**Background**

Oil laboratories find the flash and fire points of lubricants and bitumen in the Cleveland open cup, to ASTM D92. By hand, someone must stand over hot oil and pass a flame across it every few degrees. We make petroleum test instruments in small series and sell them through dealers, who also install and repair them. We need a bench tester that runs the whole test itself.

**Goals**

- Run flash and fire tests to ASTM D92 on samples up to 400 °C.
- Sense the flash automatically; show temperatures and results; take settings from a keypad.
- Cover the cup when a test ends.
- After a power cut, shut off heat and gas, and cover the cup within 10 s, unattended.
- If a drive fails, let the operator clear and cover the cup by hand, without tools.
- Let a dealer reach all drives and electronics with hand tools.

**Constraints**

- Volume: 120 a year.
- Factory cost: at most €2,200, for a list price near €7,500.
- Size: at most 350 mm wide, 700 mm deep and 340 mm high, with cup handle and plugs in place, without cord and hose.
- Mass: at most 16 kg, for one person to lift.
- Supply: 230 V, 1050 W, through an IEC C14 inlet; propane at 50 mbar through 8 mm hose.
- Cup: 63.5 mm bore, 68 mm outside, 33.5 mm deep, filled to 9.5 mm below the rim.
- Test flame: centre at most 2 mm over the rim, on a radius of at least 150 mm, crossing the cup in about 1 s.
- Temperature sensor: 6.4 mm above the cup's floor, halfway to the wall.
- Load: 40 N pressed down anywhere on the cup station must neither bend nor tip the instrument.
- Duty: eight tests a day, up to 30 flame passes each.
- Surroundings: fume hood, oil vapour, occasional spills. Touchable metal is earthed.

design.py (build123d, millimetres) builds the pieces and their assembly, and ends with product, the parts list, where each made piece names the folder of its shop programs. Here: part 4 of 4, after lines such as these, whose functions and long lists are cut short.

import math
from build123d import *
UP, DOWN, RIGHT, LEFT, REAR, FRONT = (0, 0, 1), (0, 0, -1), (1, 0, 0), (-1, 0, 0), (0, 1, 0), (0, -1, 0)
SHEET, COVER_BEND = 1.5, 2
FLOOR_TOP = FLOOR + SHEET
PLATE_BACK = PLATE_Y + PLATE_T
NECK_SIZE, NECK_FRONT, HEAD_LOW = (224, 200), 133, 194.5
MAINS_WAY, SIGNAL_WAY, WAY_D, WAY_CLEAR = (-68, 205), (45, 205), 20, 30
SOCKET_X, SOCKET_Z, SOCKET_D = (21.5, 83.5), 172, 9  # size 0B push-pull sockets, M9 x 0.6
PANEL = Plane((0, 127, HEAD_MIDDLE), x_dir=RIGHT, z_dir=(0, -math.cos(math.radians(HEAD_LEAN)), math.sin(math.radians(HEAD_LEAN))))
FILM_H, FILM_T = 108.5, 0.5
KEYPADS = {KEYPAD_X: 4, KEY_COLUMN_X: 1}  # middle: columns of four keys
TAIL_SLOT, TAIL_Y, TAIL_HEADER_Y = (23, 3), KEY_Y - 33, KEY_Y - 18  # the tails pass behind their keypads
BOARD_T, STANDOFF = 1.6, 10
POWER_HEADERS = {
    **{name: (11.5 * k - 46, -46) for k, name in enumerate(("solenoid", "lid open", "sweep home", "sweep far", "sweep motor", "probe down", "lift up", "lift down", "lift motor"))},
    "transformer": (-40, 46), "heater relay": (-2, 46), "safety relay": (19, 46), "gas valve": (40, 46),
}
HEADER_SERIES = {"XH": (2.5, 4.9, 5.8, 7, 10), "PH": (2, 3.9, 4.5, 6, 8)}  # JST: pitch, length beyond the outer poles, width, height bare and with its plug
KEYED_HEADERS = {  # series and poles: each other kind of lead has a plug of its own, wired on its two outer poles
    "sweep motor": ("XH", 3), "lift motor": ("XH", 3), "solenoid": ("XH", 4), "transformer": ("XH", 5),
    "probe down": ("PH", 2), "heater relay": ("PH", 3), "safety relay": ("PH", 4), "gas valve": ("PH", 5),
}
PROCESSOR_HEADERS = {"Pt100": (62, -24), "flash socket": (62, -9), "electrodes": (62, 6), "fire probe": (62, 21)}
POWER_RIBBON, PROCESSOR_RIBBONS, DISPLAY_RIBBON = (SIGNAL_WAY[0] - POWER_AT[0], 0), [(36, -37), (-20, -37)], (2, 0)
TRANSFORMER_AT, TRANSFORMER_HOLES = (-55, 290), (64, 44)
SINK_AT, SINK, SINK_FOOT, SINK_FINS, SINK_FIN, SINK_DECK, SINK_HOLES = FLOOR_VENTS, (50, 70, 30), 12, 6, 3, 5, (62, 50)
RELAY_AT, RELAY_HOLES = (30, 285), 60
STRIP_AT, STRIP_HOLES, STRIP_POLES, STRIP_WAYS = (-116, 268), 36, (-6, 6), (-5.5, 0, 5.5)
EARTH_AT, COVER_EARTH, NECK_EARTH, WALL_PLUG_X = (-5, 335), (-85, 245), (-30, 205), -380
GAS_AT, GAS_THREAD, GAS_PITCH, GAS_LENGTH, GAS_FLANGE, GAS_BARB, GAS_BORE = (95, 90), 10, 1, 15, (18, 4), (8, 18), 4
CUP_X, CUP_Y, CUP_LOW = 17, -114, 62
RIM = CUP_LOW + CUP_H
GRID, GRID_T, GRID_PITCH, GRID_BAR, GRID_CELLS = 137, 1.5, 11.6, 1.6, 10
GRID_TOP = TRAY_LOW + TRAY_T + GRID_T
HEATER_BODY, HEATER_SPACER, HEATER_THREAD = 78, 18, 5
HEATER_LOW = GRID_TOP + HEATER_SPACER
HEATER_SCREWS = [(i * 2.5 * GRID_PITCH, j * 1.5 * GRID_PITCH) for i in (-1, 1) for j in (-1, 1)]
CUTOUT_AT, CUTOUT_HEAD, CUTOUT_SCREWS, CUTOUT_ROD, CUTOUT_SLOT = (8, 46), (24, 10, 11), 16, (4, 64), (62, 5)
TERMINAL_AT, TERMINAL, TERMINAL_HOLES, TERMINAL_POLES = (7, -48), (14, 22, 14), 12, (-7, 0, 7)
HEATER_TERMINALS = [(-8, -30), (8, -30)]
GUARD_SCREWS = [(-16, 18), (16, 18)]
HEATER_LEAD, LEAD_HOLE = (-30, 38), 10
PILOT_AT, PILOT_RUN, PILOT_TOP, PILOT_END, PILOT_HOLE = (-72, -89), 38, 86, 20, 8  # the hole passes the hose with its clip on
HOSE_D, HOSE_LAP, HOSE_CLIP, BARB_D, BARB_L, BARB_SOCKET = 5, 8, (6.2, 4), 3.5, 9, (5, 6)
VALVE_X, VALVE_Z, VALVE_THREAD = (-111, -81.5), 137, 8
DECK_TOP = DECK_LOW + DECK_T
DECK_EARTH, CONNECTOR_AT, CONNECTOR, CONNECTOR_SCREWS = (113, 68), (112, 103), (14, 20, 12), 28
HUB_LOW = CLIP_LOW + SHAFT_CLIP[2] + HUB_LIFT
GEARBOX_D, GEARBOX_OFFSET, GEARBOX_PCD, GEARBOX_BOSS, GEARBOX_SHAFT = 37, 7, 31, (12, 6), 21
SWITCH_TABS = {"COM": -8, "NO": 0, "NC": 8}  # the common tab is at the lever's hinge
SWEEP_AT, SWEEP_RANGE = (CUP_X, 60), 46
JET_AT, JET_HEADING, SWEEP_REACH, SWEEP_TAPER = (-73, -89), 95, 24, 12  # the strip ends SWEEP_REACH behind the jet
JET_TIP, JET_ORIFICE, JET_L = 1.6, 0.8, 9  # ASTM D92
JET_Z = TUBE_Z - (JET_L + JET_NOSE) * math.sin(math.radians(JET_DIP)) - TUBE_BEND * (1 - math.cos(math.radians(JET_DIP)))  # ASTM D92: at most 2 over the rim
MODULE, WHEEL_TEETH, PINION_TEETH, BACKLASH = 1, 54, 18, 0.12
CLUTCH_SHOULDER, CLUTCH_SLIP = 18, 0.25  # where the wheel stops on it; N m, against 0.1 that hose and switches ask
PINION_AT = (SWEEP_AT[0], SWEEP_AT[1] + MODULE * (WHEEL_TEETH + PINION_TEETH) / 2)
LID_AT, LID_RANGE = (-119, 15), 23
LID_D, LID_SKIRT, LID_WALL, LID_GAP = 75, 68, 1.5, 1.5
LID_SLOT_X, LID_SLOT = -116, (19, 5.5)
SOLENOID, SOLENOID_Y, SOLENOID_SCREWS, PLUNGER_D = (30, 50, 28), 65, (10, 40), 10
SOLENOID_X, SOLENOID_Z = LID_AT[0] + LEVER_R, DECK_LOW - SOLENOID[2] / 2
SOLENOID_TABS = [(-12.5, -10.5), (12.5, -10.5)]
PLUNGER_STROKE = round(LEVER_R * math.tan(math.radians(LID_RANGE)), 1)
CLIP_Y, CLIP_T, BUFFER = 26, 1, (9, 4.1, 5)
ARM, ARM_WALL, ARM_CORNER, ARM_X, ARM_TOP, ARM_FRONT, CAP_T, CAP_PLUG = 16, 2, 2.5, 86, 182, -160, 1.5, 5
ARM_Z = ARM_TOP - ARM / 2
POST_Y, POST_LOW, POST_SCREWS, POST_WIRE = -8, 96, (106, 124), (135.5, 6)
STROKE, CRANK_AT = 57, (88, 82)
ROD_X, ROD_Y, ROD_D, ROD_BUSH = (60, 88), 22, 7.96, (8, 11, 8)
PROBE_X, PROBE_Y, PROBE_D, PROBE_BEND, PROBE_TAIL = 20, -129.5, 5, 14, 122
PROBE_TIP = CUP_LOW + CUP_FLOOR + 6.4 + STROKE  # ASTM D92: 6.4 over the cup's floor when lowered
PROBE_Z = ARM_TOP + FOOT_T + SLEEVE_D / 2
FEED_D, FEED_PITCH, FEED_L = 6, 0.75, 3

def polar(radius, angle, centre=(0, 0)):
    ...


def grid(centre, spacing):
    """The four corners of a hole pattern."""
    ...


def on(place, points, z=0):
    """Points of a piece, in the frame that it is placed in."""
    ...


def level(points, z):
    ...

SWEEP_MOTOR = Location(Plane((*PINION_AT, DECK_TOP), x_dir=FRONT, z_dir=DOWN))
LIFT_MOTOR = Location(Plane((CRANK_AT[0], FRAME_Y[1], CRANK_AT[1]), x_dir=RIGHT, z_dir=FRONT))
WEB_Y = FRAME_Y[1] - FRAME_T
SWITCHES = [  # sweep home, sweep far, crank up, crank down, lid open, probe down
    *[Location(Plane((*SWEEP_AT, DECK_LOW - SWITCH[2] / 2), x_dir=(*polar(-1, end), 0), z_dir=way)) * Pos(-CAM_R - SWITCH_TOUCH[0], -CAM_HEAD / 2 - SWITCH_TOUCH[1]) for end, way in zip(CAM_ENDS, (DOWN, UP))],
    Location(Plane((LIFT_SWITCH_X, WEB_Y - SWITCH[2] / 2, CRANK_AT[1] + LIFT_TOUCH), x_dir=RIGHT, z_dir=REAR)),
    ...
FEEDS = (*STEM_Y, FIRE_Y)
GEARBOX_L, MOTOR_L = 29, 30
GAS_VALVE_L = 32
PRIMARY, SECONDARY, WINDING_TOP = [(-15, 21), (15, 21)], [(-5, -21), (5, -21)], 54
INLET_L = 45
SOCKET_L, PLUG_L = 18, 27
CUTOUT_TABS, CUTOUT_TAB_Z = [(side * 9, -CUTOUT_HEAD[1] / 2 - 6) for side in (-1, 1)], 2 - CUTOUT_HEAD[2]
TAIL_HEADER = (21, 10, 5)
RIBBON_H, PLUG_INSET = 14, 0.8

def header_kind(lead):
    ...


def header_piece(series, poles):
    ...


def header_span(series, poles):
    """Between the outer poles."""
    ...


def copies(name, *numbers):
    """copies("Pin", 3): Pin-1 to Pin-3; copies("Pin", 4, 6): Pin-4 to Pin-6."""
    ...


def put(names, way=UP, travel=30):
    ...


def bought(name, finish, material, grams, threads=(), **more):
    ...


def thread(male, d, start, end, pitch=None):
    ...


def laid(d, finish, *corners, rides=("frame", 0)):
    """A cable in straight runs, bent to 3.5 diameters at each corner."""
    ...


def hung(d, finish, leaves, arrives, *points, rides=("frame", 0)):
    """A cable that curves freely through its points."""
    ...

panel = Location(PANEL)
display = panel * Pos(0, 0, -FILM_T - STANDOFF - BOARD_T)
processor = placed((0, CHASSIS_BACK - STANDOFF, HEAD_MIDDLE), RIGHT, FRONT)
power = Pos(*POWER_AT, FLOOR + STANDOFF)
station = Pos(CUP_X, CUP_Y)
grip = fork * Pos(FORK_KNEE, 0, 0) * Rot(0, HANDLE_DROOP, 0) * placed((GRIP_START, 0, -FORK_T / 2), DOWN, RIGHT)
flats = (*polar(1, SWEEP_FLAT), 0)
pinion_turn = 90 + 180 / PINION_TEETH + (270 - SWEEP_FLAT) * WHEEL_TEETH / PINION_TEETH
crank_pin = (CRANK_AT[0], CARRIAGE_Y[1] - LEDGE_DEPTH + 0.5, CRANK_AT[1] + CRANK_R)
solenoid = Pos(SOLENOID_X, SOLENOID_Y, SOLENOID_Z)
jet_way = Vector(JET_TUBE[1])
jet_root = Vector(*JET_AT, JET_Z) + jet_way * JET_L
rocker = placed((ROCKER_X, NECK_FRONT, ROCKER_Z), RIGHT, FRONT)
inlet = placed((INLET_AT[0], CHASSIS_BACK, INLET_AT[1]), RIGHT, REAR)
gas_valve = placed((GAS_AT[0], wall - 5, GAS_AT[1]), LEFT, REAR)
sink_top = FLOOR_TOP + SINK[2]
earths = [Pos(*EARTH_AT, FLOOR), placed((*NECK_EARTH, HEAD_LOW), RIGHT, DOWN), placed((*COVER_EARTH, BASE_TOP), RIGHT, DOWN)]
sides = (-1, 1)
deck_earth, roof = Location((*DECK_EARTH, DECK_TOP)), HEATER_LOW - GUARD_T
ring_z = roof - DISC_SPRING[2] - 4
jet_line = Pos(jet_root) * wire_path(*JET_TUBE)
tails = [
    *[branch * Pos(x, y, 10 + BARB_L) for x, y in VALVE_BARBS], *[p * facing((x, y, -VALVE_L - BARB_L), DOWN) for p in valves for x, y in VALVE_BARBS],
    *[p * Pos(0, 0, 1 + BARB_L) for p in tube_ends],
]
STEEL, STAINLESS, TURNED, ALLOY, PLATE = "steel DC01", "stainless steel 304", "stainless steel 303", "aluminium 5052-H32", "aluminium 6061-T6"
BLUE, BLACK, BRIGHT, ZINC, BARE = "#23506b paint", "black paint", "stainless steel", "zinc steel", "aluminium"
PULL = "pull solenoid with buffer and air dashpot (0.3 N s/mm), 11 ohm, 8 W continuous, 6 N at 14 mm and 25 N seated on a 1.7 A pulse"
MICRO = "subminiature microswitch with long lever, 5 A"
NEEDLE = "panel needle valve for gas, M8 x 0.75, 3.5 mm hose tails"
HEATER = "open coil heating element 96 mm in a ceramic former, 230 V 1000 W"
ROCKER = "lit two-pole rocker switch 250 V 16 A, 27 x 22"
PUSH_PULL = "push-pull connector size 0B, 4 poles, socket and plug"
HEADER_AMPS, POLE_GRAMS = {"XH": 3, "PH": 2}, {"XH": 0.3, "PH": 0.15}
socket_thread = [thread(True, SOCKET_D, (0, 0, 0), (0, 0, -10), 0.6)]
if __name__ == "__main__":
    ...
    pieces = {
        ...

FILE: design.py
        "Plunger": bought(PULL, "steel", "steel", 48),
        "Buffer": bought(PULL, "black rubber", "rubber NBR", 0.3),
        "Dashpot": bought(PULL, BARE, PLATE, 11),
        "Limit switch": bought(MICRO, "black plastic", "PBT-GF30", 1.6),
        "Switch lever": bought(MICRO, BRIGHT, "stainless spring steel 301", 0.2, flexible=True),
        "Needle valve": bought(NEEDLE, "chrome", "brass", 42, [thread(True, VALVE_THREAD, (0, 0, 0), (0, 0, 8), 0.75)]),
        "Valve stem": bought(NEEDLE, "chrome", "brass", 3),
        "Gas valve": bought("gas solenoid valve, normally closed, 24 V 3 W, M10 x 1 and M5", "brass", "brass", 130, [thread(False, GAS_THREAD, (0, 0, 0), (0, 0, -9), GAS_PITCH), thread(False, 5, (0, 0, -GAS_VALVE_L), (0, 0, 7 - GAS_VALVE_L), 0.8)]),
        "Gas branch": bought("Y fitting M5 with two 3.5 mm hose tails", "brass", "brass", 11, [thread(True, 5, (0, 0, 0), (0, 0, -5), 0.8)]),
        "Transformer": bought("safety transformer EI 78, 230 V to 18 V, 50 VA, with thermal fuse", "dark grey paint", "steel", 1250),
        "Heater relay": bought("solid state relay 25 A 240 V, input 3 to 32 V", "black plastic", "PBT-GF30 V0", 90),
        "Safety relay": bought("two-pole power relay 25 A 250 V, coil 24 V 2 W", "dark grey plastic", "PBT-GF30 V0", 90),
        "Terminal strip": bought("terminal strip, 2 poles of 3 ways, 16 A 400 V", "white plastic", "PA6 V0", 18),
        "Mains inlet": bought("IEC 60320 C14 inlet with filter and 6.3 A fuse, 250 V", "black plastic", "PA6 V0", 70),
        "Cord plug": bought("angled IEC 60320 C13 plug of the mains cord, 10 A", "light grey plastic", "PVC", 25),
        "Wall plug": bought("earthed wall plug of the mains cord, 16 A", "light grey plastic", "PVC", 35),
        "Mains switch": bought(ROCKER, "grey plastic", "PA6 V0", 12),
        "Rocker": bought(ROCKER, "#e01818 plastic", "PC", 2),
        "Flash socket": bought("push-pull socket size 0B, 2 poles", "chrome", "brass", 5, socket_thread),
        "Probe socket": bought(PUSH_PULL, "chrome", "brass", 5, socket_thread),
        "Probe plug": bought(PUSH_PULL, "chrome", "brass", 9),
        "Socket nut": bought("socket nut M9 x 0.6", "chrome", "brass", 0.7, [thread(False, SOCKET_D, (0, 0, 0), (0, 0, 2), 0.6)]),
        "Probe": bought("Pt100 class A sensor in a bent 5 mm stainless sheath with 8 mm transition sleeve, to 450 C", BRIGHT, STAINLESS, 27),
        "Fire probe": bought("type K thermocouple sensor in a bent 2.5 mm sheath", BRIGHT, STAINLESS, 2),
        "Feedthrough": bought("stainless gland M6 x 0.75 with a split ceramic clamp for a 2.5 mm pin", BRIGHT, STAINLESS, 2, [thread(True, FEED_D, (0, 0, 0), (0, 0, -FEED_L), FEED_PITCH)]),
        "Arm connector": bought("keyed plug-in terminal block, 4 poles and screen, with its plug", "green plastic", "PA6 V0", 6),
        "Heater former": bought(HEATER, "#c08a52 paint", "ceramic", 185, [thread(False, d, (x, y, 0), (x, y, HEATER_THREAD)) for d, places in ((4, HEATER_SCREWS), (3, GUARD_SCREWS)) for x, y in places]),
        "Heater coil": bought(HEATER, "#4a3028 paint", "stainless steel", 25),
        "Heater spacer": bought("steatite spacer 10 x 4.5 x 18", "white paint", "ceramic", 3),
        "Cut-out": bought("thermal cut-out, expansion rod limiter with steatite head, opens at 600 C, 250 V 16 A", BRIGHT, "ceramic", 12, [thread(False, 3, (s * CUTOUT_SCREWS / 2, 0, 0), (s * CUTOUT_SCREWS / 2, 0, -7)) for s in sides]),
        "Heater terminal": bought("steatite terminal block, 3 poles, 16 A", "white paint", "ceramic", 14, [thread(False, 3, (0, s * TERMINAL_HOLES / 2, 0), (0, s * TERMINAL_HOLES / 2, -7)) for s in sides]),
        "Keypad": bought("sealed self-adhesive membrane keypad, 4 x 4 keys, with tail, 24 V 30 mA", "black plastic", "PET", 7),
        "Key strip": bought("sealed self-adhesive membrane keypad, 1 x 4 keys, with tail, 24 V 30 mA", "black plastic", "PET", 2),
        "Tail header": bought("angled header for a membrane's tail with its plug, 8 poles", "black plastic", "PBT-GF30 V0", 1.2),
        **{f"{size} {part}": bought(f"red LED readout, {digits} digits {high} mm, common cathode", finish, "PC", grams)
           for size, digits, high, grams in (("Large", 3, 14, 3), ("Middle", 3, 10, 1.5), ("Small", 2, 7, 0.8))
           for part, finish in (("readout", "black plastic"), ("LED digits", "#f01428 plastic"))},
        "Header": bought("keyed 2.5 mm header with its plug, 2 poles, 3 A", "white plastic", "PA6 V0", 0.6),
        **{header_piece(series, poles): bought(f"keyed {HEADER_SERIES[series][0]} mm header JST {series} with its plug, {poles} poles, {HEADER_AMPS[series]} A", "white plastic", "PA6 V0", round(POLE_GRAMS[series] * poles, 1))
           for series, poles in KEYED_HEADERS.values()},
        "Ribbon header": bought("keyed box header with its plug, 16 poles", "dark grey plastic", "PBT-GF30 V0", 4),
        "Wide ribbon header": bought("keyed box header with its plug, 20 poles", "dark grey plastic", "PBT-GF30 V0", 5),
    }

    def each(names, other, kind):
        return [[name, other, kind] for name in names]

    power_headers = copies("Header", 5) + copies("XH3 header", 2) + [f"{kind} header-1" for kind in ("XH4", "XH5", "PH2", "PH3", "PH4", "PH5", "Wide ribbon")]
    processor_headers = copies("Header", 6, 9) + ["Wide ribbon header-2", "Ribbon header-1"]
    joins = [
        *each(copies("Cover nut", 6) + copies("Floor nut", 5) + copies("Unit nut", 10) + copies("Strip nut", 2) + copies("Power standoff", 4) + ["Earth stud-1"], "Chassis-1", "press"),
        ["Earth stud-2", "Neck-1", "press"], ["Earth stud-3", "Base cover-1", "press"],
        *each(copies("Head nut", 4), "Head floor-1", "press"),
        *each(copies("Back nut", 4) + copies("Processor standoff", 4), "Head back-1", "press"),
        *each(copies("Panel nut", 4) + copies("Display standoff", 8), "Panel plate-1", "press"),
        *each(copies("Tray nut", 4), "Tray-1", "press"),
        *each(copies("Stop pin", 2), "Deck-1", "press"),
        *each(copies("Pivot bush", 2), "Bearing block-1", "press"),
        *each(copies("Pivot bush", 3, 4), "Bearing block-2", "press"),
        *each(copies("Rod bush", 4), "Carriage-1", "press"),
        ["Crank pin-1", "Crank-1", "press"], ["Plunger pin-1", "Plunger-1", "press"], ["Grip-1", "Fork-1", "press"], ["Grip pin-1", "Grip-1", "press"],
        *[[f"Arm dowel-{2 * k + n}", other, "press"] for k, pair in enumerate((("Sweep hub-1", "Sweep arm-1"), ("Lid hub-1", "Lid arm-1"), ("Lid hub-2", "Lid lever-1"))) for n in (1, 2) for other in pair],
        ["Arm cap-1", "Probe arm-1", "press"], ["Arm cap-2", "Post-1", "press"],
        ["Cord plug-1", "Mains inlet-1", "press"],  # plugged in by hand and held by its contacts
        ["Plate grommet-1", "Front plate-1", "snap"], ["Tray grommet-1", "Tray-1", "snap"], ["Head grommet-1", "Head floor-1", "snap"], ["Mains switch-1", "Neck-1", "snap"],
        *each(copies("Cover grommet", 2), "Base cover-1", "snap"), ["Post grommet-1", "Post-1", "snap"],
        *[[f"Hose clip-{n}", tail, "clamp"] for n, tail in enumerate(["Gas branch-1"] * 2 + ["Needle valve-1"] * 2 + ["Needle valve-2"] * 2, 1)],
        ["Tube clip-1", "Hose tail-1", "clamp"], ["Tube clip-2", "Hose tail-2", "clamp"], ["Bush clip-1", "Lead bush-1", "clamp"],
        ["Probe saddle-1", "Probe-1", "clamp"],  # slackened, it lets the probe turn, slide and come out for calibration
        ["Electrode stem-1", "Feedthrough-1", "clamp"], ["Electrode stem-2", "Feedthrough-2", "clamp"], ["Fire probe-1", "Feedthrough-3", "clamp"],
        # stud welds, TIG seams and tacks
        *each(copies("Weld bush", 2), "Front plate-1", "weld"), ["Hotplate stud-1", "Hotplate-1", "weld"], ["Lid catch-1", "Probe arm-1", "weld"],
        ["Head floor-1", "Head hood-1", "weld"], ["Lid-1", "Lid arm-1", "weld"], ["Probe arm-1", "Post-1", "weld"],
        ["Electrode stem-1", "Front electrode-1", "weld"], ["Electrode stem-2", "Rear electrode-1", "weld"], ["Zigzag-1", "Front electrode-1", "weld"],
        ["Jet-1", "Jet tube-1", "solder"], ["Jet tube-1", "Sweep arm-1", "solder"], ["Pilot tube-1", "Left rail-1", "solder"], ["Chimney-1", "Pilot tube-1", "solder"], ["Chimney-1", "Left rail-1", "solder"],
        ["Hose tail-1", "Pilot tube-1", "solder"], ["Hose tail-2", "Jet tube-1", "solder"],
        ["Panel film-1", "Panel plate-1", "glue"], *each(["Window-1", "Keypad-1", "Key strip-1"], "Panel film-1", "glue"),
        *each(power_headers, "Power board-1", "solder"),
        *each(processor_headers, "Processor board-1", "solder"),
        *each(copies("Tail header", 2) + ["Large readout-1", "Middle readout-1", "Small readout-1", "Ribbon header-2"], "Display board-1", "solder"),
        ["Cup-1", "Hotplate-1", "rests"],
    ]

    out, back = list(PANEL.z_dir), list(-PANEL.z_dir)
    order = [
        {"group": "sweep arm", "steps": [put("Jet tube-1"), put("Jet-1", -jet_way), put("Sweep arm-1"), put("Hose tail-2"), put("Tube clip-2")]},
        *[{"group": f"block {n}", "steps": [put(f"Bearing block-{n}"), put(f"Pivot bush-{2 * n - 1}"), put(f"Pivot bush-{2 * n}", DOWN)]} for n in (1, 2)],
        {"group": "clutch", "steps": [put(["Clutch hub-1", "Clutch housing-1"]), put("Wheel-1"), put(copies("Wheel screw", 3))]},
        {"group": "crank", "steps": [put("Crank-1"), put("Crank pin-1", FRONT)]},
        {"group": "carriage", "steps": [put("Carriage-1"), put(copies("Rod bush", 2), DOWN), put(copies("Rod bush", 3, 4)), put(copies("Guide rod", 2), UP, 120)]},
        {"group": "lift", "steps": [
            put("Lift frame-1"), put(["Gearmotor-2", "Motor shaft-2"], REAR), put(copies("Lift motor screw", 4), FRONT),
            put(["Limit switch-3", "Switch lever-3"], FRONT, 50), put(["Limit switch-4", "Switch lever-4"], FRONT, 50),
            put(copies("Switch plate", 3, 4), REAR), put(copies("Lift switch screw", 4), FRONT), put("@crank", FRONT, 50), put("Crank screw-1", DOWN, 10), put("@carriage", FRONT, 50), put(copies("Rod screw", 3, 4)),
            put(["Limit switch-6", "Switch lever-6"], REAR, 10), put("Switch plate-6", FRONT), put(copies("Lift switch screw", 5, 6), REAR),
        ]},
        {"group": "lever", "steps": [put("Lid hub-2"), put("Lid lever-1", DOWN), put(copies("Arm dowel", 5, 6), DOWN), put(copies("Hub screw", 5, 6), DOWN)]},
        {"group": "solenoid", "steps": [put(["Solenoid-1", "Plunger-1", "Buffer-1", "Dashpot-1"]), put("Lid spring-1", FRONT, 60), put("Spring clip-1", DOWN)]},
        {"group": "deck", "steps": [
            put("Deck-1"), put(copies("Stop pin", 2)), put("@block 1"), put("@block 2"), put(copies("Block screw", 4), UP, 40),
            put(["Limit switch-1", "Switch lever-1"], DOWN), put(["Limit switch-2", "Switch lever-2"], DOWN), put(copies("Switch plate", 2)), put(copies("Sweep switch screw", 4), DOWN),
            put(["Limit switch-5", "Switch lever-5"], DOWN), put("Switch plate-5"), put(copies("Lid switch screw", 2), DOWN),
            put(["Gearmotor-1", "Motor shaft-1"]), put(copies("Sweep motor screw", 4), DOWN), put("Pinion-1", DOWN), put("Set screw-4", (*polar(1, pinion_turn), 0), 10),
            put(copies("Pivot shaft", 2), UP, 80), put(copies("Shaft clip", 2), LEFT, 10), put("Sweep hub-1"), put("Set screw-1", flats, 10), put("Lid hub-1"), put("Set screw-5", RIGHT, 10),
            put("Cam-1", DOWN, 40), put("Set screw-2", flats, 10), put("@clutch", DOWN), put("Set screw-3", flats, 10),
            put("@lever", DOWN, 40), put("Set screw-6", RIGHT, 10), put("@solenoid", REAR, 140), put(copies("Solenoid washer", 2)), put(copies("Solenoid screw", 2)), put("Plunger pin-1", DOWN),
            put("Lock washer-4"), put("Earth tag-4"), put("Earth screw-1"), put("Arm connector-1"), put(copies("Connector screw", 2)),
            put(copies("Deck spacer", 4), DOWN), put("@lift", FRONT, 130), put(copies("Frame screw", 2), FRONT),
            put("Heat shield-1"), put(copies("Shield screw", 2)), put("@sweep arm"), put(copies("Arm dowel", 2)), put(copies("Hub screw", 2)),
        ]},
        {"group": "front plate", "steps": [put("Front plate-1"), put(copies("Weld bush", 2), REAR), put("Plate grommet-1", FRONT)]},
        {"group": "power board", "steps": [put("Power board-1"), put(power_headers)]},
        # The pilot's hose is clamped to its tail on the bench, and goes in ahead of the rail through the front plate
        {"group": "left rail", "steps": [put("Left rail-1"), put("Pilot tube-1", DOWN, 50), put("Chimney-1", UP, 40), put("Hose tail-1", REAR), put("Tube clip-1", REAR)]},
        {"group": "hotplate", "steps": [put("Hotplate-1"), put("Hotplate stud-1", DOWN)]},
        {"group": "guard", "steps": [
            put("Terminal guard-1"), put("Lead bush-1", RIGHT, 10), put("Bush clip-1", LEFT, 10), put(["Heater terminal-1", "Cut-out-1"], DOWN), put(copies("Terminal screw", 2) + copies("Cut-out screw", 2)),
        ]},
        # The heater is wired upside down, in the open guard, before the grid goes on
        {"group": "heater", "steps": [
            put(["Heater former-1", "Heater coil-1"]), put("@hotplate"), put("@guard", DOWN), put(copies("Guard screw", 2), DOWN),
            *[put(name, DOWN) for name in ("Disc spring-1", "Hotplate nut-1", "Ring terminal-1", "Hotplate nut-2")],
            put(copies("Heater spacer", 4), DOWN), put("Grid-1", DOWN), put(copies("Disc spring", 2, 5), DOWN), put(copies("Heater screw", 4), DOWN),
        ]},
        # The nuts are pressed into the bare tray, and the heater goes in tilted, so that its grid passes between them
        {"group": "tray", "steps": [
            put("Tray-1"), put(copies("Tray nut", 2), RIGHT), put(copies("Tray nut", 3, 4), LEFT),
            {"put": ["@heater"], "turn": {"at": [CUP_X - GRID / 2, CUP_Y, GRID_TOP - GRID_T], "axis": list(FRONT), "angle": 10}, "path": [[1.2, 0, 0], [0, 0, 40]]},
            put("Tray grommet-1", REAR),
            put(copies("Grid pillar", 3)), put(copies("Pillar screw", 3), DOWN), put("Tray rim-1"), put(copies("Thumb screw", 2) + ["Bead post-1"]),
            put(copies("Rail spacer", 2), LEFT), put("@left rail", LEFT), put(copies("Tray screw", 2), LEFT),
            put(copies("Rail spacer", 3, 4), RIGHT), put("Right rail-1", RIGHT), put(copies("Tray screw", 3, 4), RIGHT),
        ]},
        {"group": "cup", "steps": [put("Cup-1"), put("Fork-1", DOWN), put(copies("Fork screw", 2), DOWN), put("Grip-1", grip.z_axis.direction, 60), put("Grip pin-1", grip.x_axis.direction)]},
        {"group": "lid", "steps": [put("Lid arm-1"), put("Lid-1")]},
        {"group": "front electrode", "steps": [put("Front electrode-1"), put("Electrode stem-1"), put("Zigzag-1")]},
        {"group": "rear electrode", "steps": [put("Rear electrode-1"), put("Electrode stem-2")]},
        # The leads are crimped to the stems on the bench, and drawn through glands, arm and post while both ends are open
        {"group": "probe arm", "steps": [
            put("Post-1"), put("Probe arm-1", FRONT), put("Lid catch-1", DOWN), put(copies("Feedthrough", 3), LEFT), put("Post grommet-1", REAR),
            put("@front electrode", LEFT), put("@rear electrode", LEFT), put("Fire probe-1", LEFT, 15), put("Arm cap-1", FRONT), put("Cap screw-1", LEFT), put("Arm cap-2", DOWN),
            put("Probe foot-1"), put("Probe-1", UP, 70), put("Probe saddle-1"), put(copies("Holder screw", 2)),
        ]},
        {"group": "display board", "steps": [
            put("Display board-1"), put(copies("Tail header", 2), out),
            *[put([f"{size} readout-1", f"{size} LED digits-1"], out) for size in ("Large", "Middle", "Small")], put("Ribbon header-2", back),
        ]},
        {"group": "panel", "steps": [
            put("Panel plate-1"), put(copies("Panel nut", 2), RIGHT), put(copies("Panel nut", 3, 4), LEFT), put(copies("Display standoff", 8), out),
            put("Panel film-1", out), put(["Keypad-1", "Key strip-1"], out), put("Window-1", back), put("@display board", back), put(copies("Board screw", 9, 16), back),
        ]},
        {"group": "processor board", "steps": [put("Processor board-1"), put(processor_headers, FRONT)]},
        {"group": "head back", "steps": [
            put("Head back-1"), put(copies("Back nut", 2), RIGHT), put(copies("Back nut", 3, 4), LEFT), put(copies("Processor standoff", 4), REAR),
            put("@processor board", FRONT), put(copies("Board screw", 5, 8), FRONT),
        ]},
        {"group": "neck", "steps": [
            put("Neck-1"), put(["Mains switch-1", "Rocker-1"], FRONT), put("Flash socket-1", FRONT), put(["Probe socket-1", "Probe plug-1"], FRONT), put(copies("Socket nut", 2), REAR),
            put("Earth stud-2"), *[put(name, DOWN) for name in ("Earth nut-2", "Earth tag-2", "Lock washer-2", "Earth nut-5")],
        ]},
        {"group": "cover", "steps": [
            put("Base cover-1"), put("Earth stud-3"), *[put(name, DOWN) for name in ("Earth nut-3", "Earth tag-3", "Lock washer-3", "Earth nut-6")], put(copies("Cover grommet", 2)),
        ]},
        {"group": "head", "steps": [
            put("Head hood-1"), put("Head floor-1", DOWN), put(copies("Head nut", 4)), put("Head grommet-1", DOWN),
            put("@neck", DOWN), put(copies("Neck spacer", 4), DOWN, 50), put("@cover", DOWN), put(copies("Neck screw", 4), DOWN),
            put("@panel", FRONT, 70), put("@head back", REAR, 40),
            put(copies("Panel screw", 2) + copies("Back screw", 2), LEFT), put(copies("Panel screw", 3, 4) + copies("Back screw", 3, 4), RIGHT),
        ]},
        put("Chassis-1"), put(copies("Cover nut", 3), RIGHT), put(copies("Cover nut", 4, 6), LEFT), put(copies("Floor nut", 5)),
        put(copies("Unit nut", 10) + copies("Strip nut", 2) + copies("Power standoff", 4) + ["Earth stud-1"], DOWN),
        put(copies("Foot", 4), DOWN), put(copies("Foot screw", 4), DOWN), *[put(name) for name in ("Earth nut-1", "Earth tag-1", "Lock washer-1", "Earth nut-4")],
        put("@deck", UP, 150), put(copies("Deck screw", 2), DOWN), put("@front plate", FRONT, 130),
        put(copies("Plate screw", 3) + copies("Rod screw", 2), DOWN), put(copies("Shield screw", 3, 4), REAR),

        put(["Transformer-1", "Heat sink-1", "Safety relay-1", "Terminal strip-1"], UP, 150), put(copies("Unit screw", 6) + copies("Sink screw", 4) + copies("Strip screw", 2)),
        put("Heater relay-1", UP, 110), put(copies("Relay screw", 2)), put("@power board", UP, 130), put(copies("Board screw", 4)),
        put("Mains inlet-1", REAR, 60), put(copies("Inlet screw", 2), REAR), put(copies("Inlet nut", 2), FRONT, 10),
        put("Gas inlet-1", REAR), put("Gas nut-1", FRONT), put("Gas valve-1", FRONT), put("Gas branch-1", FRONT),
        put("@tray", FRONT, 200), put(copies("Rail screw", 4)), put("@cup", UP, 70),
        {"put": ["@lid"], "path": [[LID_SLOT_X - LID_AT[0], 0, 0], [0, -120, 0]]}, put(copies("Arm dowel", 3, 4)), put(copies("Hub screw", 3, 4)),
        *[put([f"Needle valve-{n}", f"Valve stem-{n}"], REAR) for n in (1, 2)], put("Valve plate-1", FRONT), put(copies("Valve nut", 2), FRONT),
        put(copies("Knob", 2), FRONT), put(copies("Knob screw", 2)), put("@probe arm", FRONT, 60), put(copies("Post screw", 2), FRONT),
        put(copies("Hose clip", 2), FRONT, 10), {"put": copies("Hose clip", 3, 6), "path": [[0, 10, 0], [0, 0, 40]]},
        put("@head", UP, 150), put(copies("Cover screw", 3), LEFT), put(copies("Cover screw", 4, 6), RIGHT), put("Cord plug-1", REAR), put("Wall plug-1"),
    ]

    # Rails: mains 230 V, 6.3 A fuse in the inlet, two-pole switch; 18 V AC 2.7 A from the transformer; 24 V 1.6 A (30 V unloaded) from the power
    # board's rectifier, for gas valve and relays; behind a diode the reserve rail with 0.83 F of capacitors, for motors, solenoid and the converter;
    # 5 V 1 A from that, up the ribbon cable to the head. 0 V is earthed at one post of the power board.
    # Heater 1000 W: solid state relay, two-pole safety relay and thermal cut-out in series, by the braided heater lead, whose third core earths the hotplate.
    # The cut-out's rod lies on the ceramic's underside, which runs hotter than the cup, and opens at 600 C.
    # The safety relay's coil is fed through the probe-down switch, which the carriage itself presses. Gas valve and both relays: one low-side MOSFET each.
    # Sweep and lift motors: one DRV8871 bridge each, limited to 0.32 A.
    # Lid solenoid: a third bridge gives it 1.7 A for 2 s, timed by a capacitor, and then regulates it to 0.74 A (6 W cold, 7.8 W hot). Seated, that
    # holds 4.7 N, against 3.3 N of the spring and 0.2 of the switch. Its dashpot sets the speed.
    # Six limit switches, each wired from COM and NO to the header of its name; all but probe down are pulled-up inputs. The crank's switches trip
    # 12 degrees before dead centre, and the motor runs on for that long. Lift and sweep start only when the lid's switch says that it is open.
    # Plugs on the power board: JST XH with 2 poles for the five switch inputs, 3 for the two like motors, 4 for the solenoid and 5 for the transformer;
    # JST PH with 2 for the probe-down switch, 3 for the heater relay, 4 for the safety relay and 5 for the gas valve. Like plugs have like pins.
    # Pt100 (grey lead and socket), electrodes (24 V bias), flash socket and fire thermocouple: one amplifier each on the processor board. The arm's
    # leads are screened, and the screens are earthed at its connector. Keypads: scanned by the display board, through their tails.
    # Trip: all eight outputs pass through two selectors, which obey the processor only while it pulses a 0.5 s watchdog and no comparator has tripped:
    # sample over 420 C or Pt100 open, Pt100 shorted, fire thermocouple over 350 C, or a flame at the electrodes for 6 to 15 s. A trip is latched until
    # the next test starts. Otherwise wired logic opens both relays, shuts the gas, runs the flame arm home and the probe up to their switches, and
    # holds the lid until both are there, 4.7 s at most; then the spring shuts it.
    # Stop: the mains switch, like a power cut, drops gas valve and heater at once. The mains sense input ends the pulses, and the reserve (120 J, of
    # which 70 J are needed) parks the axes in the same way.
    # With a dead motor or reserve the lid is shut by hand: the probe arm lifts off its crank pin, and the flame arm is pushed home through its slip
    # clutch, with 2.5 N at the front plate. Meanwhile the lid leans on its catch, the flame arm or the probe's sheath, with 0.6 N at most.
    # Wires that go to the cover, the panel or the head's back have a loop of slack, so that these come off with their wires on.
    LIVE, NEUTRAL, EARTH, TWIN, GREY = "#6b4423 plastic", "blue plastic", "#9acd32 plastic", "black plastic", "#8a8580 plastic"
    BEADED, SLEEVED, BRAIDED, HOSE = "white ceramic", "#9acd32 fabric", "#a89078 fabric", "#b5651d rubber"
    header_at = {name: on(board, [at], BOARD_T + HEADER_SERIES[header_kind(name)[0]][-1])[0] for board, headers in ((power, POWER_HEADERS), (processor, PROCESSOR_HEADERS)) for name, at in headers.items()}
    ribbon_at = [*on(power, [POWER_RIBBON], BOARD_T + RIBBON_H), *on(processor, PROCESSOR_RIBBONS, BOARD_T + RIBBON_H), *on(display, [DISPLAY_RIBBON], -RIBBON_H)]
    up_to = lambda point, z: [point, (*point[:2], z)]
    down_from = lambda z, point: up_to(point, z)[::-1]
    ahead = lambda point, y: [point, (point[0], y, point[2])]
    way_in = lambda way, dx, dy, *heights: [(way[0] + dx, way[1] + dy, z) for z in heights]
    inlet_l, inlet_e, inlet_n = on(inlet, [(-8, 0), (0, 0), (8, 0)], -INLET_L - 8)
    switch_l, mains_l, switch_n, mains_n = on(rocker, grid((0, 0), (12, 11)), -26)
    strip = [[(STRIP_AT[0] + x, STRIP_AT[1] + y, FLOOR_TOP + 15) for x in STRIP_WAYS] for y in STRIP_POLES]
    primary, secondary = (on(Pos(*TRANSFORMER_AT, FLOOR_TOP), pins, WINDING_TOP + 8) for pins in (PRIMARY, SECONDARY))
    ssr = level(grid(SINK_AT, (28, 44)), sink_top + 25)
    relay = [[(RELAY_AT[0] + x, RELAY_AT[1] + y, FLOOR_TOP + 48) for y in (-3.5, 3.5)] for x in (-17, 0, 17)]
    chassis_tag, neck_tag, cover_tag = (on(p, [(-14, 0), (0, -14), (14, 0), (0, 11)], SHEET + 3.6) for p in earths)
    tag_z, lead_x, lead_z = chassis_tag[0][2], *HEATER_LEAD
    switch_tabs = lambda n: on(SWITCHES[n], [(SWITCH_TABS[tab], -8.25) for tab in ("COM", "NO")])
    motor_tabs = lambda place: on(place, [(-GEARBOX_OFFSET, y) for y in (12, -12)], -GEARBOX_L - MOTOR_L - 5)
    hose_at = [tuple((p * Pos(0, 0, -HOSE_LAP)).position) for p in tails]
    in_guard = lambda *points: [(CUP_X + x, CUP_Y + y, z) for x, y, z in points]
    (live_y, earth_y, neutral_y), clamp_x = [TERMINAL_AT[1] + y for y in TERMINAL_POLES], TERMINAL_AT[0] + TERMINAL[0] / 2
    coil_ends, cutout_tabs = level(HEATER_TERMINALS, HEATER_LOW - 6), on(Pos(*CUTOUT_AT, roof), CUTOUT_TABS, CUTOUT_TAB_Z)
    wire_z, riser = cutout_tabs[0][2], jet_line @ 1
    pole = lambda side, k: (CONNECTOR_AT[0] + 3.5 * side, CONNECTOR_AT[1] + 5 * k - 2.5, DECK_TOP + CONNECTOR[2])
    deck_tag = on(deck_earth, [(11, 0), (0, 11)], 1.3)
    cord_end = tuple((inlet * Pos(-35, 5, 19)).position)

    def twin(name, z, via, ends, way, run=10):
        """Two wires from the outer poles of a header of the power board: up to z, past the via points, and that way into their terminals."""
        pins = [(header_at[name][0] + s * header_span(*header_kind(name)) / 2, *header_at[name][1:]) for s in sides]
        beside = lambda s: [Vector(p) + Vector(1, 1, 1) * (0.7 * s) for p in via]
        return [laid(1.2, finish, *up_to(pin, z + 0.7 * s), *beside(s), Vector(end) - Vector(way) * run, end) for s, pin, end, finish in zip(sides, pins, ends, ("red plastic", TWIN))]

    def to_processor(name, z):
        return [(112, 245, z), *ahead(header_at[name], 315)[::-1]]

    def arm_wire(y, k):
        """From a feedthrough along the arm, down the post, out through the lift's slot, and in a loop to the arm's connector."""
        dx, dy = polar(1.3, 120 * k)
        inside = [(ARM_X, y, ARM_Z), (ARM_X + 3, y + 4, ARM_Z + 2 * dy), (ARM_X + 3 + dx, POST_Y + dy - 2, ARM_Z + 2 * dy), *[(ARM_X + dx, y, POST_WIRE[0] + dy) for y in (POST_Y + dy - 2, 10)], (112 + 2 * k, 10 + dx, POST_WIRE[0] + dy)]
        return laid(1, TWIN, *inside, *down_from(POST_WIRE[0] - STROKE / 2 + 2 * k, pole(-1, k)), rides=("probe arm", len(inside)))

    def head_wire(k, name):
        """From the arm's connector up to the processor board."""
        return laid(1, TWIN, *up_to(pole(1, k), 124 - 2 * k), (116 + 2 * k, 250, 124 - 2 * k), *way_in(SIGNAL_WAY, *polar(5.8, -25 * k), 124 - 2 * k, 255 + 3 * k), *to_processor(name, 255 + 3 * k))

    heater_lead = laid(6, BRAIDED, *up_to((relay[0][0][0], RELAY_AT[1], relay[0][0][2]), 86), (lead_x, 225, 86), (lead_x, 160, lead_z), (lead_x, -100, lead_z),
                       *on(station, [(-49, -26), (-39, TERMINAL_AT[1]), (TERMINAL_AT[0] - TERMINAL[0] / 2, TERMINAL_AT[1])], lead_z))
    earth_core = laid(2.2, EARTH, *up_to(chassis_tag[3], 100), (EARTH_AT[0], 310, 100))
    cables = [
        hung(7, "light grey plastic", LEFT, LEFT, cord_end, (-160, 377, 112), (-213, 378, 104), (-280, 377, 55), (WALL_PLUG_X + 20, cord_end[1], 18)),
        laid(2.2, LIVE, *ahead(inlet_l, 280), (5, 280, 112), *way_in(MAINS_WAY, -4, 0, 112, mains_l[2]), *ahead(mains_l, 175)[::-1]),
        laid(2.2, NEUTRAL, *ahead(inlet_n, 287), (20, 290, 122), *way_in(MAINS_WAY, 4, 0, 122, mains_n[2]), *ahead(mains_n, 175)[::-1]),
        laid(2.2, LIVE, *ahead(switch_l, 172), *way_in(MAINS_WAY, 0, -4, switch_l[2], 106), (5, 272, 106), *down_from(106, strip[0][0])),
        laid(2.2, NEUTRAL, *ahead(switch_n, 175), *way_in(MAINS_WAY, 0, 4, switch_n[2], 132), (10, 285, 132), *down_from(132, strip[1][0])),
        laid(2.2, EARTH, *ahead(inlet_e, 293), (-80, 293, 127), (EARTH_AT[0], 305, 127), *ahead(chassis_tag[1], 305)[::-1]),
        laid(2.2, EARTH, chassis_tag[0], *up_to((-60, EARTH_AT[1], tag_z), 140), (20, 310, 140), (-50, *cover_tag[2][1:]), cover_tag[2]),
        laid(2.2, EARTH, cover_tag[0], (-120, *cover_tag[0][1:]), (-120, 245, 132), (-93, 230, 136), *way_in(MAINS_WAY, 0, 0, 136, neck_tag[0][2]), neck_tag[0]),
        laid(2.2, EARTH, chassis_tag[2], (72, EARTH_AT[1], tag_z), (124, 300, tag_z), *up_to((124, 150, tag_z), 78), *down_from(78, deck_tag[0])),
        laid(1, EARTH, *up_to(pole(1, -1), 80), *down_from(80, deck_tag[1])),
        {**earth_core, "through": earth_core["through"] + heater_lead["through"][3:]},  # it runs on inside the heater lead
        laid(2.2, LIVE, *up_to(strip[0][2], 85), *down_from(85, ssr[1])),
        laid(2.2, LIVE, *up_to(ssr[3], 90), *down_from(90, relay[1][0])),
        laid(2.2, NEUTRAL, *up_to(strip[1][2], 94), *down_from(94, relay[1][1])),
        laid(2.2, LIVE, *up_to(strip[0][1], 90), (-100, 258, 90), (-92, 262, 100), *down_from(100, primary[1])),
        laid(2.2, NEUTRAL, *up_to(strip[1][1], 90), *down_from(90, primary[0])),
        heater_lead,
        laid(1.2, BEADED, *in_guard((clamp_x, neutral_y, 37), (19, neutral_y, 37), (19, coil_ends[1][1], 37), *down_from(37, coil_ends[1]))),
        laid(1.2, BEADED, *in_guard((clamp_x, live_y, 34), (20, live_y, 34), (20, 20, 34), *ahead(cutout_tabs[1], 28)[::-1])),
        laid(1.2, BEADED, *in_guard(*ahead(cutout_tabs[0], 28), (-14, 12, wire_z), (-14, -18, wire_z), *down_from(37, coil_ends[0]))),
        laid(1.2, SLEEVED, *in_guard((clamp_x, earth_y, 42), (19.5, earth_y, 42), (19.5, -22, 42), *ahead((0, -12, ring_z + 0.4), -22)[::-1])),
        *twin("transformer", 95, [], secondary, DOWN, 16.5),
        *twin("safety relay", 76, [], relay[2], DOWN),
        *twin("heater relay", 96, [], ssr[::2], DOWN, 24),
        *twin("gas valve", 145, [], on(gas_valve, [(5, 44), (-5, 44)], -GAS_VALVE_L / 2), DOWN),
        *twin("solenoid", 40, [(-66, 156, 40)], [tuple((solenoid * Pos(x, SOLENOID[1] + 5, z)).position) for x, z in SOLENOID_TABS], FRONT, 30),
        *twin("lid open", 50, [(-109, 143, 50), (-109, 60, 44)], switch_tabs(4), UP, 9),
        *twin("sweep home", 52, [(-8, 125, 52)], switch_tabs(0), SWITCHES[0].y_axis.direction),
        *twin("sweep far", 44, [(-20, 125, 44), (-20, 40, 44)], switch_tabs(1), UP, 9),
        *twin("sweep motor", 137, [], motor_tabs(SWEEP_MOTOR), DOWN),
        *twin("probe down", 46, [(50, 138, 46), (37, 110, 25)], switch_tabs(5), FRONT, 40),
        *twin("lift up", 128, [(42, 70, 128), (42, 41, 128)], switch_tabs(2), REAR),
        *twin("lift down", 48, [(108, 130, 48), (108, WEB_Y - 6, 24)], switch_tabs(3), UP),
        *twin("lift motor", 82, [], motor_tabs(LIFT_MOTOR), FRONT, 20),
        laid(5, GREY, *up_to(ribbon_at[0], 88), (58, 300, 94), (58, 300, 132), *way_in(SIGNAL_WAY, 0, 0, 132, 225), (-15, 255, 225), *ahead(ribbon_at[1], 300)[::-1]),
        laid(5, GREY, *ahead(ribbon_at[2], 300), (-100, 235, 240), Vector(ribbon_at[3]) - PANEL.z_dir * 30, ribbon_at[3]),
        *[laid(2, TWIN, *ahead((x, NECK_FRONT + SOCKET_L, SOCKET_Z), 170), *way_in(SIGNAL_WAY, *beside, SOCKET_Z, z), *to_processor(name, z))
          for x, beside, z, name in ((SOCKET_X[0], (-3.5, -4.5), 245, "flash socket"), (SOCKET_X[1], (0.5, -5.8), 238, "Pt100"))],
        *[arm_wire(y, k) for k, y in enumerate(FEEDS)],
        *[head_wire(k, name) for k, name in enumerate(("electrodes", "electrodes", "fire probe"))],
        *[laid(0.3, GREY, *on(panel, [(x, TAIL_Y)]), *on(panel, [(x, TAIL_Y), (x, TAIL_HEADER_Y - TAIL_HEADER[1] / 2)], TAIL_HEADER[2] / 2 - FILM_T - STANDOFF)) for x in KEYPADS],
        hung(3.5, GREY, FRONT, LEFT, (SOCKET_X[1], NECK_FRONT - PLUG_L, SOCKET_Z), (93, 89, 167), (115, 72, 162), (129, 45, 161), (131, 12, 163), (132, -19, 166), (142, -35, 172), (154, -27, 179),
             (146, -13, 184), (128, -9, 184), (110, -14, 179), (101, -29, 171), (99, -53, 166), (102, -78, 170), (112, -102, 177), (125, -117, 184), (PROBE_TAIL - 8, PROBE_Y, PROBE_Z), rides=("probe arm", -5)),
        # Gas hoses, 2.5 mm bore, clamped on barbed tails: valve to needle valves, then to the pilot and, in a slack loop, to the flame arm
        laid(HOSE_D, HOSE, *ahead(hose_at[0], 270), (20, 225, 128), (-100, 150, 146), *ahead(hose_at[2], 100)[::-1]),
        laid(HOSE_D, HOSE, *ahead(hose_at[1], 262), (25, 175, 128), (-50, 150, 128), *ahead(hose_at[4], 90)[::-1]),
        laid(HOSE_D, HOSE, *ahead(hose_at[3], 80), (-107, 152, 120), (-60, 152, PILOT_RUN), (-60, 65, PILOT_RUN), *ahead(hose_at[6], 42)[::-1]),
        hung(HOSE_D, HOSE, REAR, DOWN, hose_at[5], (hose_at[5][0], 60, VALVE_Z), (-66, 92, 141), *[riser + Vector(p) for p in ((-8, 33, 28), (0, 17, 28), (0, 5, 23), (0, 0, 11))], hose_at[7], rides=("flame arm", -5)),
    ]

    product = {
        "name": "Automatic Cleveland open cup flash point tester",
        "yearly": 120,
        "pieces": pieces,
        "bodies": {
            "frame": ["Chassis-1"],
            "flame arm": [
                "Pivot shaft-1", "Sweep hub-1", "Cam-1", "Clutch hub-1", "Clutch housing-1", "Wheel-1", "Sweep arm-1", "Jet tube-1", "Jet-1",
                *copies("Wheel screw", 3), *copies("Set screw", 3), *copies("Hub screw", 2), *copies("Arm dowel", 2), "Shaft clip-1", "Hose tail-2", "Tube clip-2",
            ],
            "pinion": ["Motor shaft-1", "Pinion-1", "Set screw-4"],
            "crank": ["Motor shaft-2", "Crank-1", "Crank pin-1", "Crank screw-1"],
            "probe arm": [
                "Carriage-1", *copies("Rod bush", 4), "Post-1", "Post grommet-1", "Probe arm-1", *copies("Arm cap", 2), "Cap screw-1", *copies("Post screw", 2), "Probe foot-1", "Probe saddle-1", "Probe-1", "Lid catch-1",
                *copies("Holder screw", 2), *copies("Feedthrough", 3), *copies("Electrode stem", 2), "Front electrode-1", "Rear electrode-1", "Zigzag-1", "Fire probe-1",
            ],
            "lid": ["Pivot shaft-2", *copies("Lid hub", 2), *copies("Set screw", 5, 6), "Lid arm-1", "Lid-1", "Lid lever-1", *copies("Hub screw", 3, 6), *copies("Arm dowel", 3, 6), "Shaft clip-2"],
            "plunger": ["Plunger-1", "Plunger pin-1", "Spring clip-1"],
            "pilot knob": ["Valve stem-1", "Knob-1", "Knob screw-1"],
            "flame knob": ["Valve stem-2", "Knob-2", "Knob screw-2"],
        },
        "joins": joins,
        "joints": [
            {"name": "sweep", "type": "hinge", "on": "frame", "moves": "flame arm", "at": [*SWEEP_AT, HUB_LOW], "axis": UP, "range": [0, SWEEP_RANGE], "after": {"lid pull": PLUNGER_STROKE}},
            {"name": "sweep motor", "type": "hinge", "on": "frame", "moves": "pinion", "at": [*PINION_AT, DECK_TOP], "axis": UP},
            {"name": "lift crank", "type": "hinge", "on": "frame", "moves": "crank", "at": LIFT_MOTOR.position, "axis": FRONT, "range": [0, 180], "after": {"lid pull": PLUNGER_STROKE}},
            {"name": "lift", "type": "slide", "on": "frame", "moves": "probe arm", "at": [ROD_X[1], ROD_Y, crank_pin[2]], "axis": UP, "range": [-STROKE, 0]},
            {"name": "lid pull", "type": "slide", "on": "frame", "moves": "plunger", "at": solenoid.position, "axis": REAR, "range": [0, PLUNGER_STROKE]},
            {"name": "lid", "type": "hinge", "on": "frame", "moves": "lid", "at": [*LID_AT, HUB_LOW], "axis": UP},
            *[{"name": name, "type": "hinge", "on": "frame", "moves": f"{name} knob", "at": [x, PLATE_BACK, VALVE_Z], "axis": FRONT, "range": [-180, 180], "holds_by": [f"Needle valve-{n}", f"Valve stem-{n}"]}
              for n, (name, x) in enumerate(zip(("pilot", "flame"), VALVE_X), 1)],
        ],
        "couples": [{"follows": "sweep motor", "drive": "sweep", "ratio": -WHEEL_TEETH / PINION_TEETH, "between": ["Pinion-1", "Wheel-1"]}],
        "followers": [{"joint": "lift", "between": ["Carriage-1", "Crank pin-1"], "toward": -1}],
        "loops": [{"between": ["lid", "plunger"], "type": "slot", "at": [SOLENOID_X, LID_AT[1], SOLENOID_Z], "axis": UP, "along": RIGHT}],
        "stops": [{"joint": "lid pull", "at": end, "between": ["Plunger-1", other]} for end, other in ((0, "Buffer-1"), (PLUNGER_STROKE, "Solenoid-1"))],
        "springs": [{"copy": "Lid spring-1", "from": ["plunger", [SOLENOID_X, CLIP_Y + CLIP_T, SOLENOID_Z]], "to": ["frame", solenoid.position]}],
        "bends": [["Switch lever-1", "Cam-1"], ["Switch lever-2", "Cam-1"], ["Switch lever-3", "Crank pin-1"], ["Switch lever-4", "Crank pin-1"], ["Switch lever-5", "Plunger pin-1"], ["Switch lever-6", "Carriage-1"]],
        "drives": [  # the sweep's torque is set by its clutch, the lift's peak by its bridge; the solenoid's two forces are those at the ends of its stroke, and its speed is the mean that the dashpot allows
            {"joint": "sweep", "by": ["Gearmotor-1", "Motor shaft-1"], "rated": CLUTCH_SLIP, "peak": CLUTCH_SLIP, "speed": 24},
            {"joint": "lift crank", "by": ["Gearmotor-2", "Motor shaft-2"], "rated": 0.6, "peak": 0.8, "speed": 72},
            {"joint": "lid pull", "by": ["Solenoid-1", "Plunger-1"], "rated": 6, "peak": 25, "speed": 30},
        ],
        "tools": [
            {"on": "Jet-1", "at": [*JET_AT, JET_Z], "payload_kg": 0},
            {"on": "Probe-1", "at": [PROBE_X, PROBE_Y, PROBE_TIP], "payload_kg": 0},
            {"on": "Lid-1", "at": [CUP_X, CUP_Y, RIM + LID_GAP], "payload_kg": 0},
        ],
        "cables": cables,
        "order": order,
        "show": [
            {"light": True, "seconds": 0.3},
            {"move": {"lid pull": PLUNGER_STROKE}, "seconds": 0.6},
            {"move": {"lift crank": 180}, "seconds": 1.4},
            {"move": {"sweep": SWEEP_RANGE}, "seconds": 1.2, "steady": True},
            {"move": {"sweep": 0}, "seconds": 1.2, "steady": True},
            {"move": {"lift crank": 0}, "seconds": 1.4},
            {"move": {"lid pull": 0}, "seconds": 0.8},
        ],
        "carries": [{"on": ["Cup-1"], "newtons": 1}],  # 75 ml of sample
        "spec": {
            "grams": 14000,
            "volts": 230,
            "watts": 1050,
            "hot": {"Heater former-1": 600, "Cup-1": 400},
            "work": [
                {"drive": "lift crank", "by": "motor", "out": "lift", "travel": STROKE, "newtons": 2, "rated": 600},
                {"drive": "lid pull", "by": "motor", "out": "lid", "travel": LID_RANGE - 0.5, "newtons": 10, "rated": 6},
            ],
            "flows": [
                {"of": "propane", "bar": 0.05, "in": list(jet_line @ 0.99), "out": list(jet_root - jet_way * (JET_L - 1)), "bore": JET_ORIFICE - 0.1},
                {"of": "propane", "bar": 0.05, "in": [PILOT_AT[0], PILOT_END - 2, PILOT_RUN], "out": [*PILOT_AT, PILOT_TOP - 2], "bore": 1.5},
            ],
        },
    }
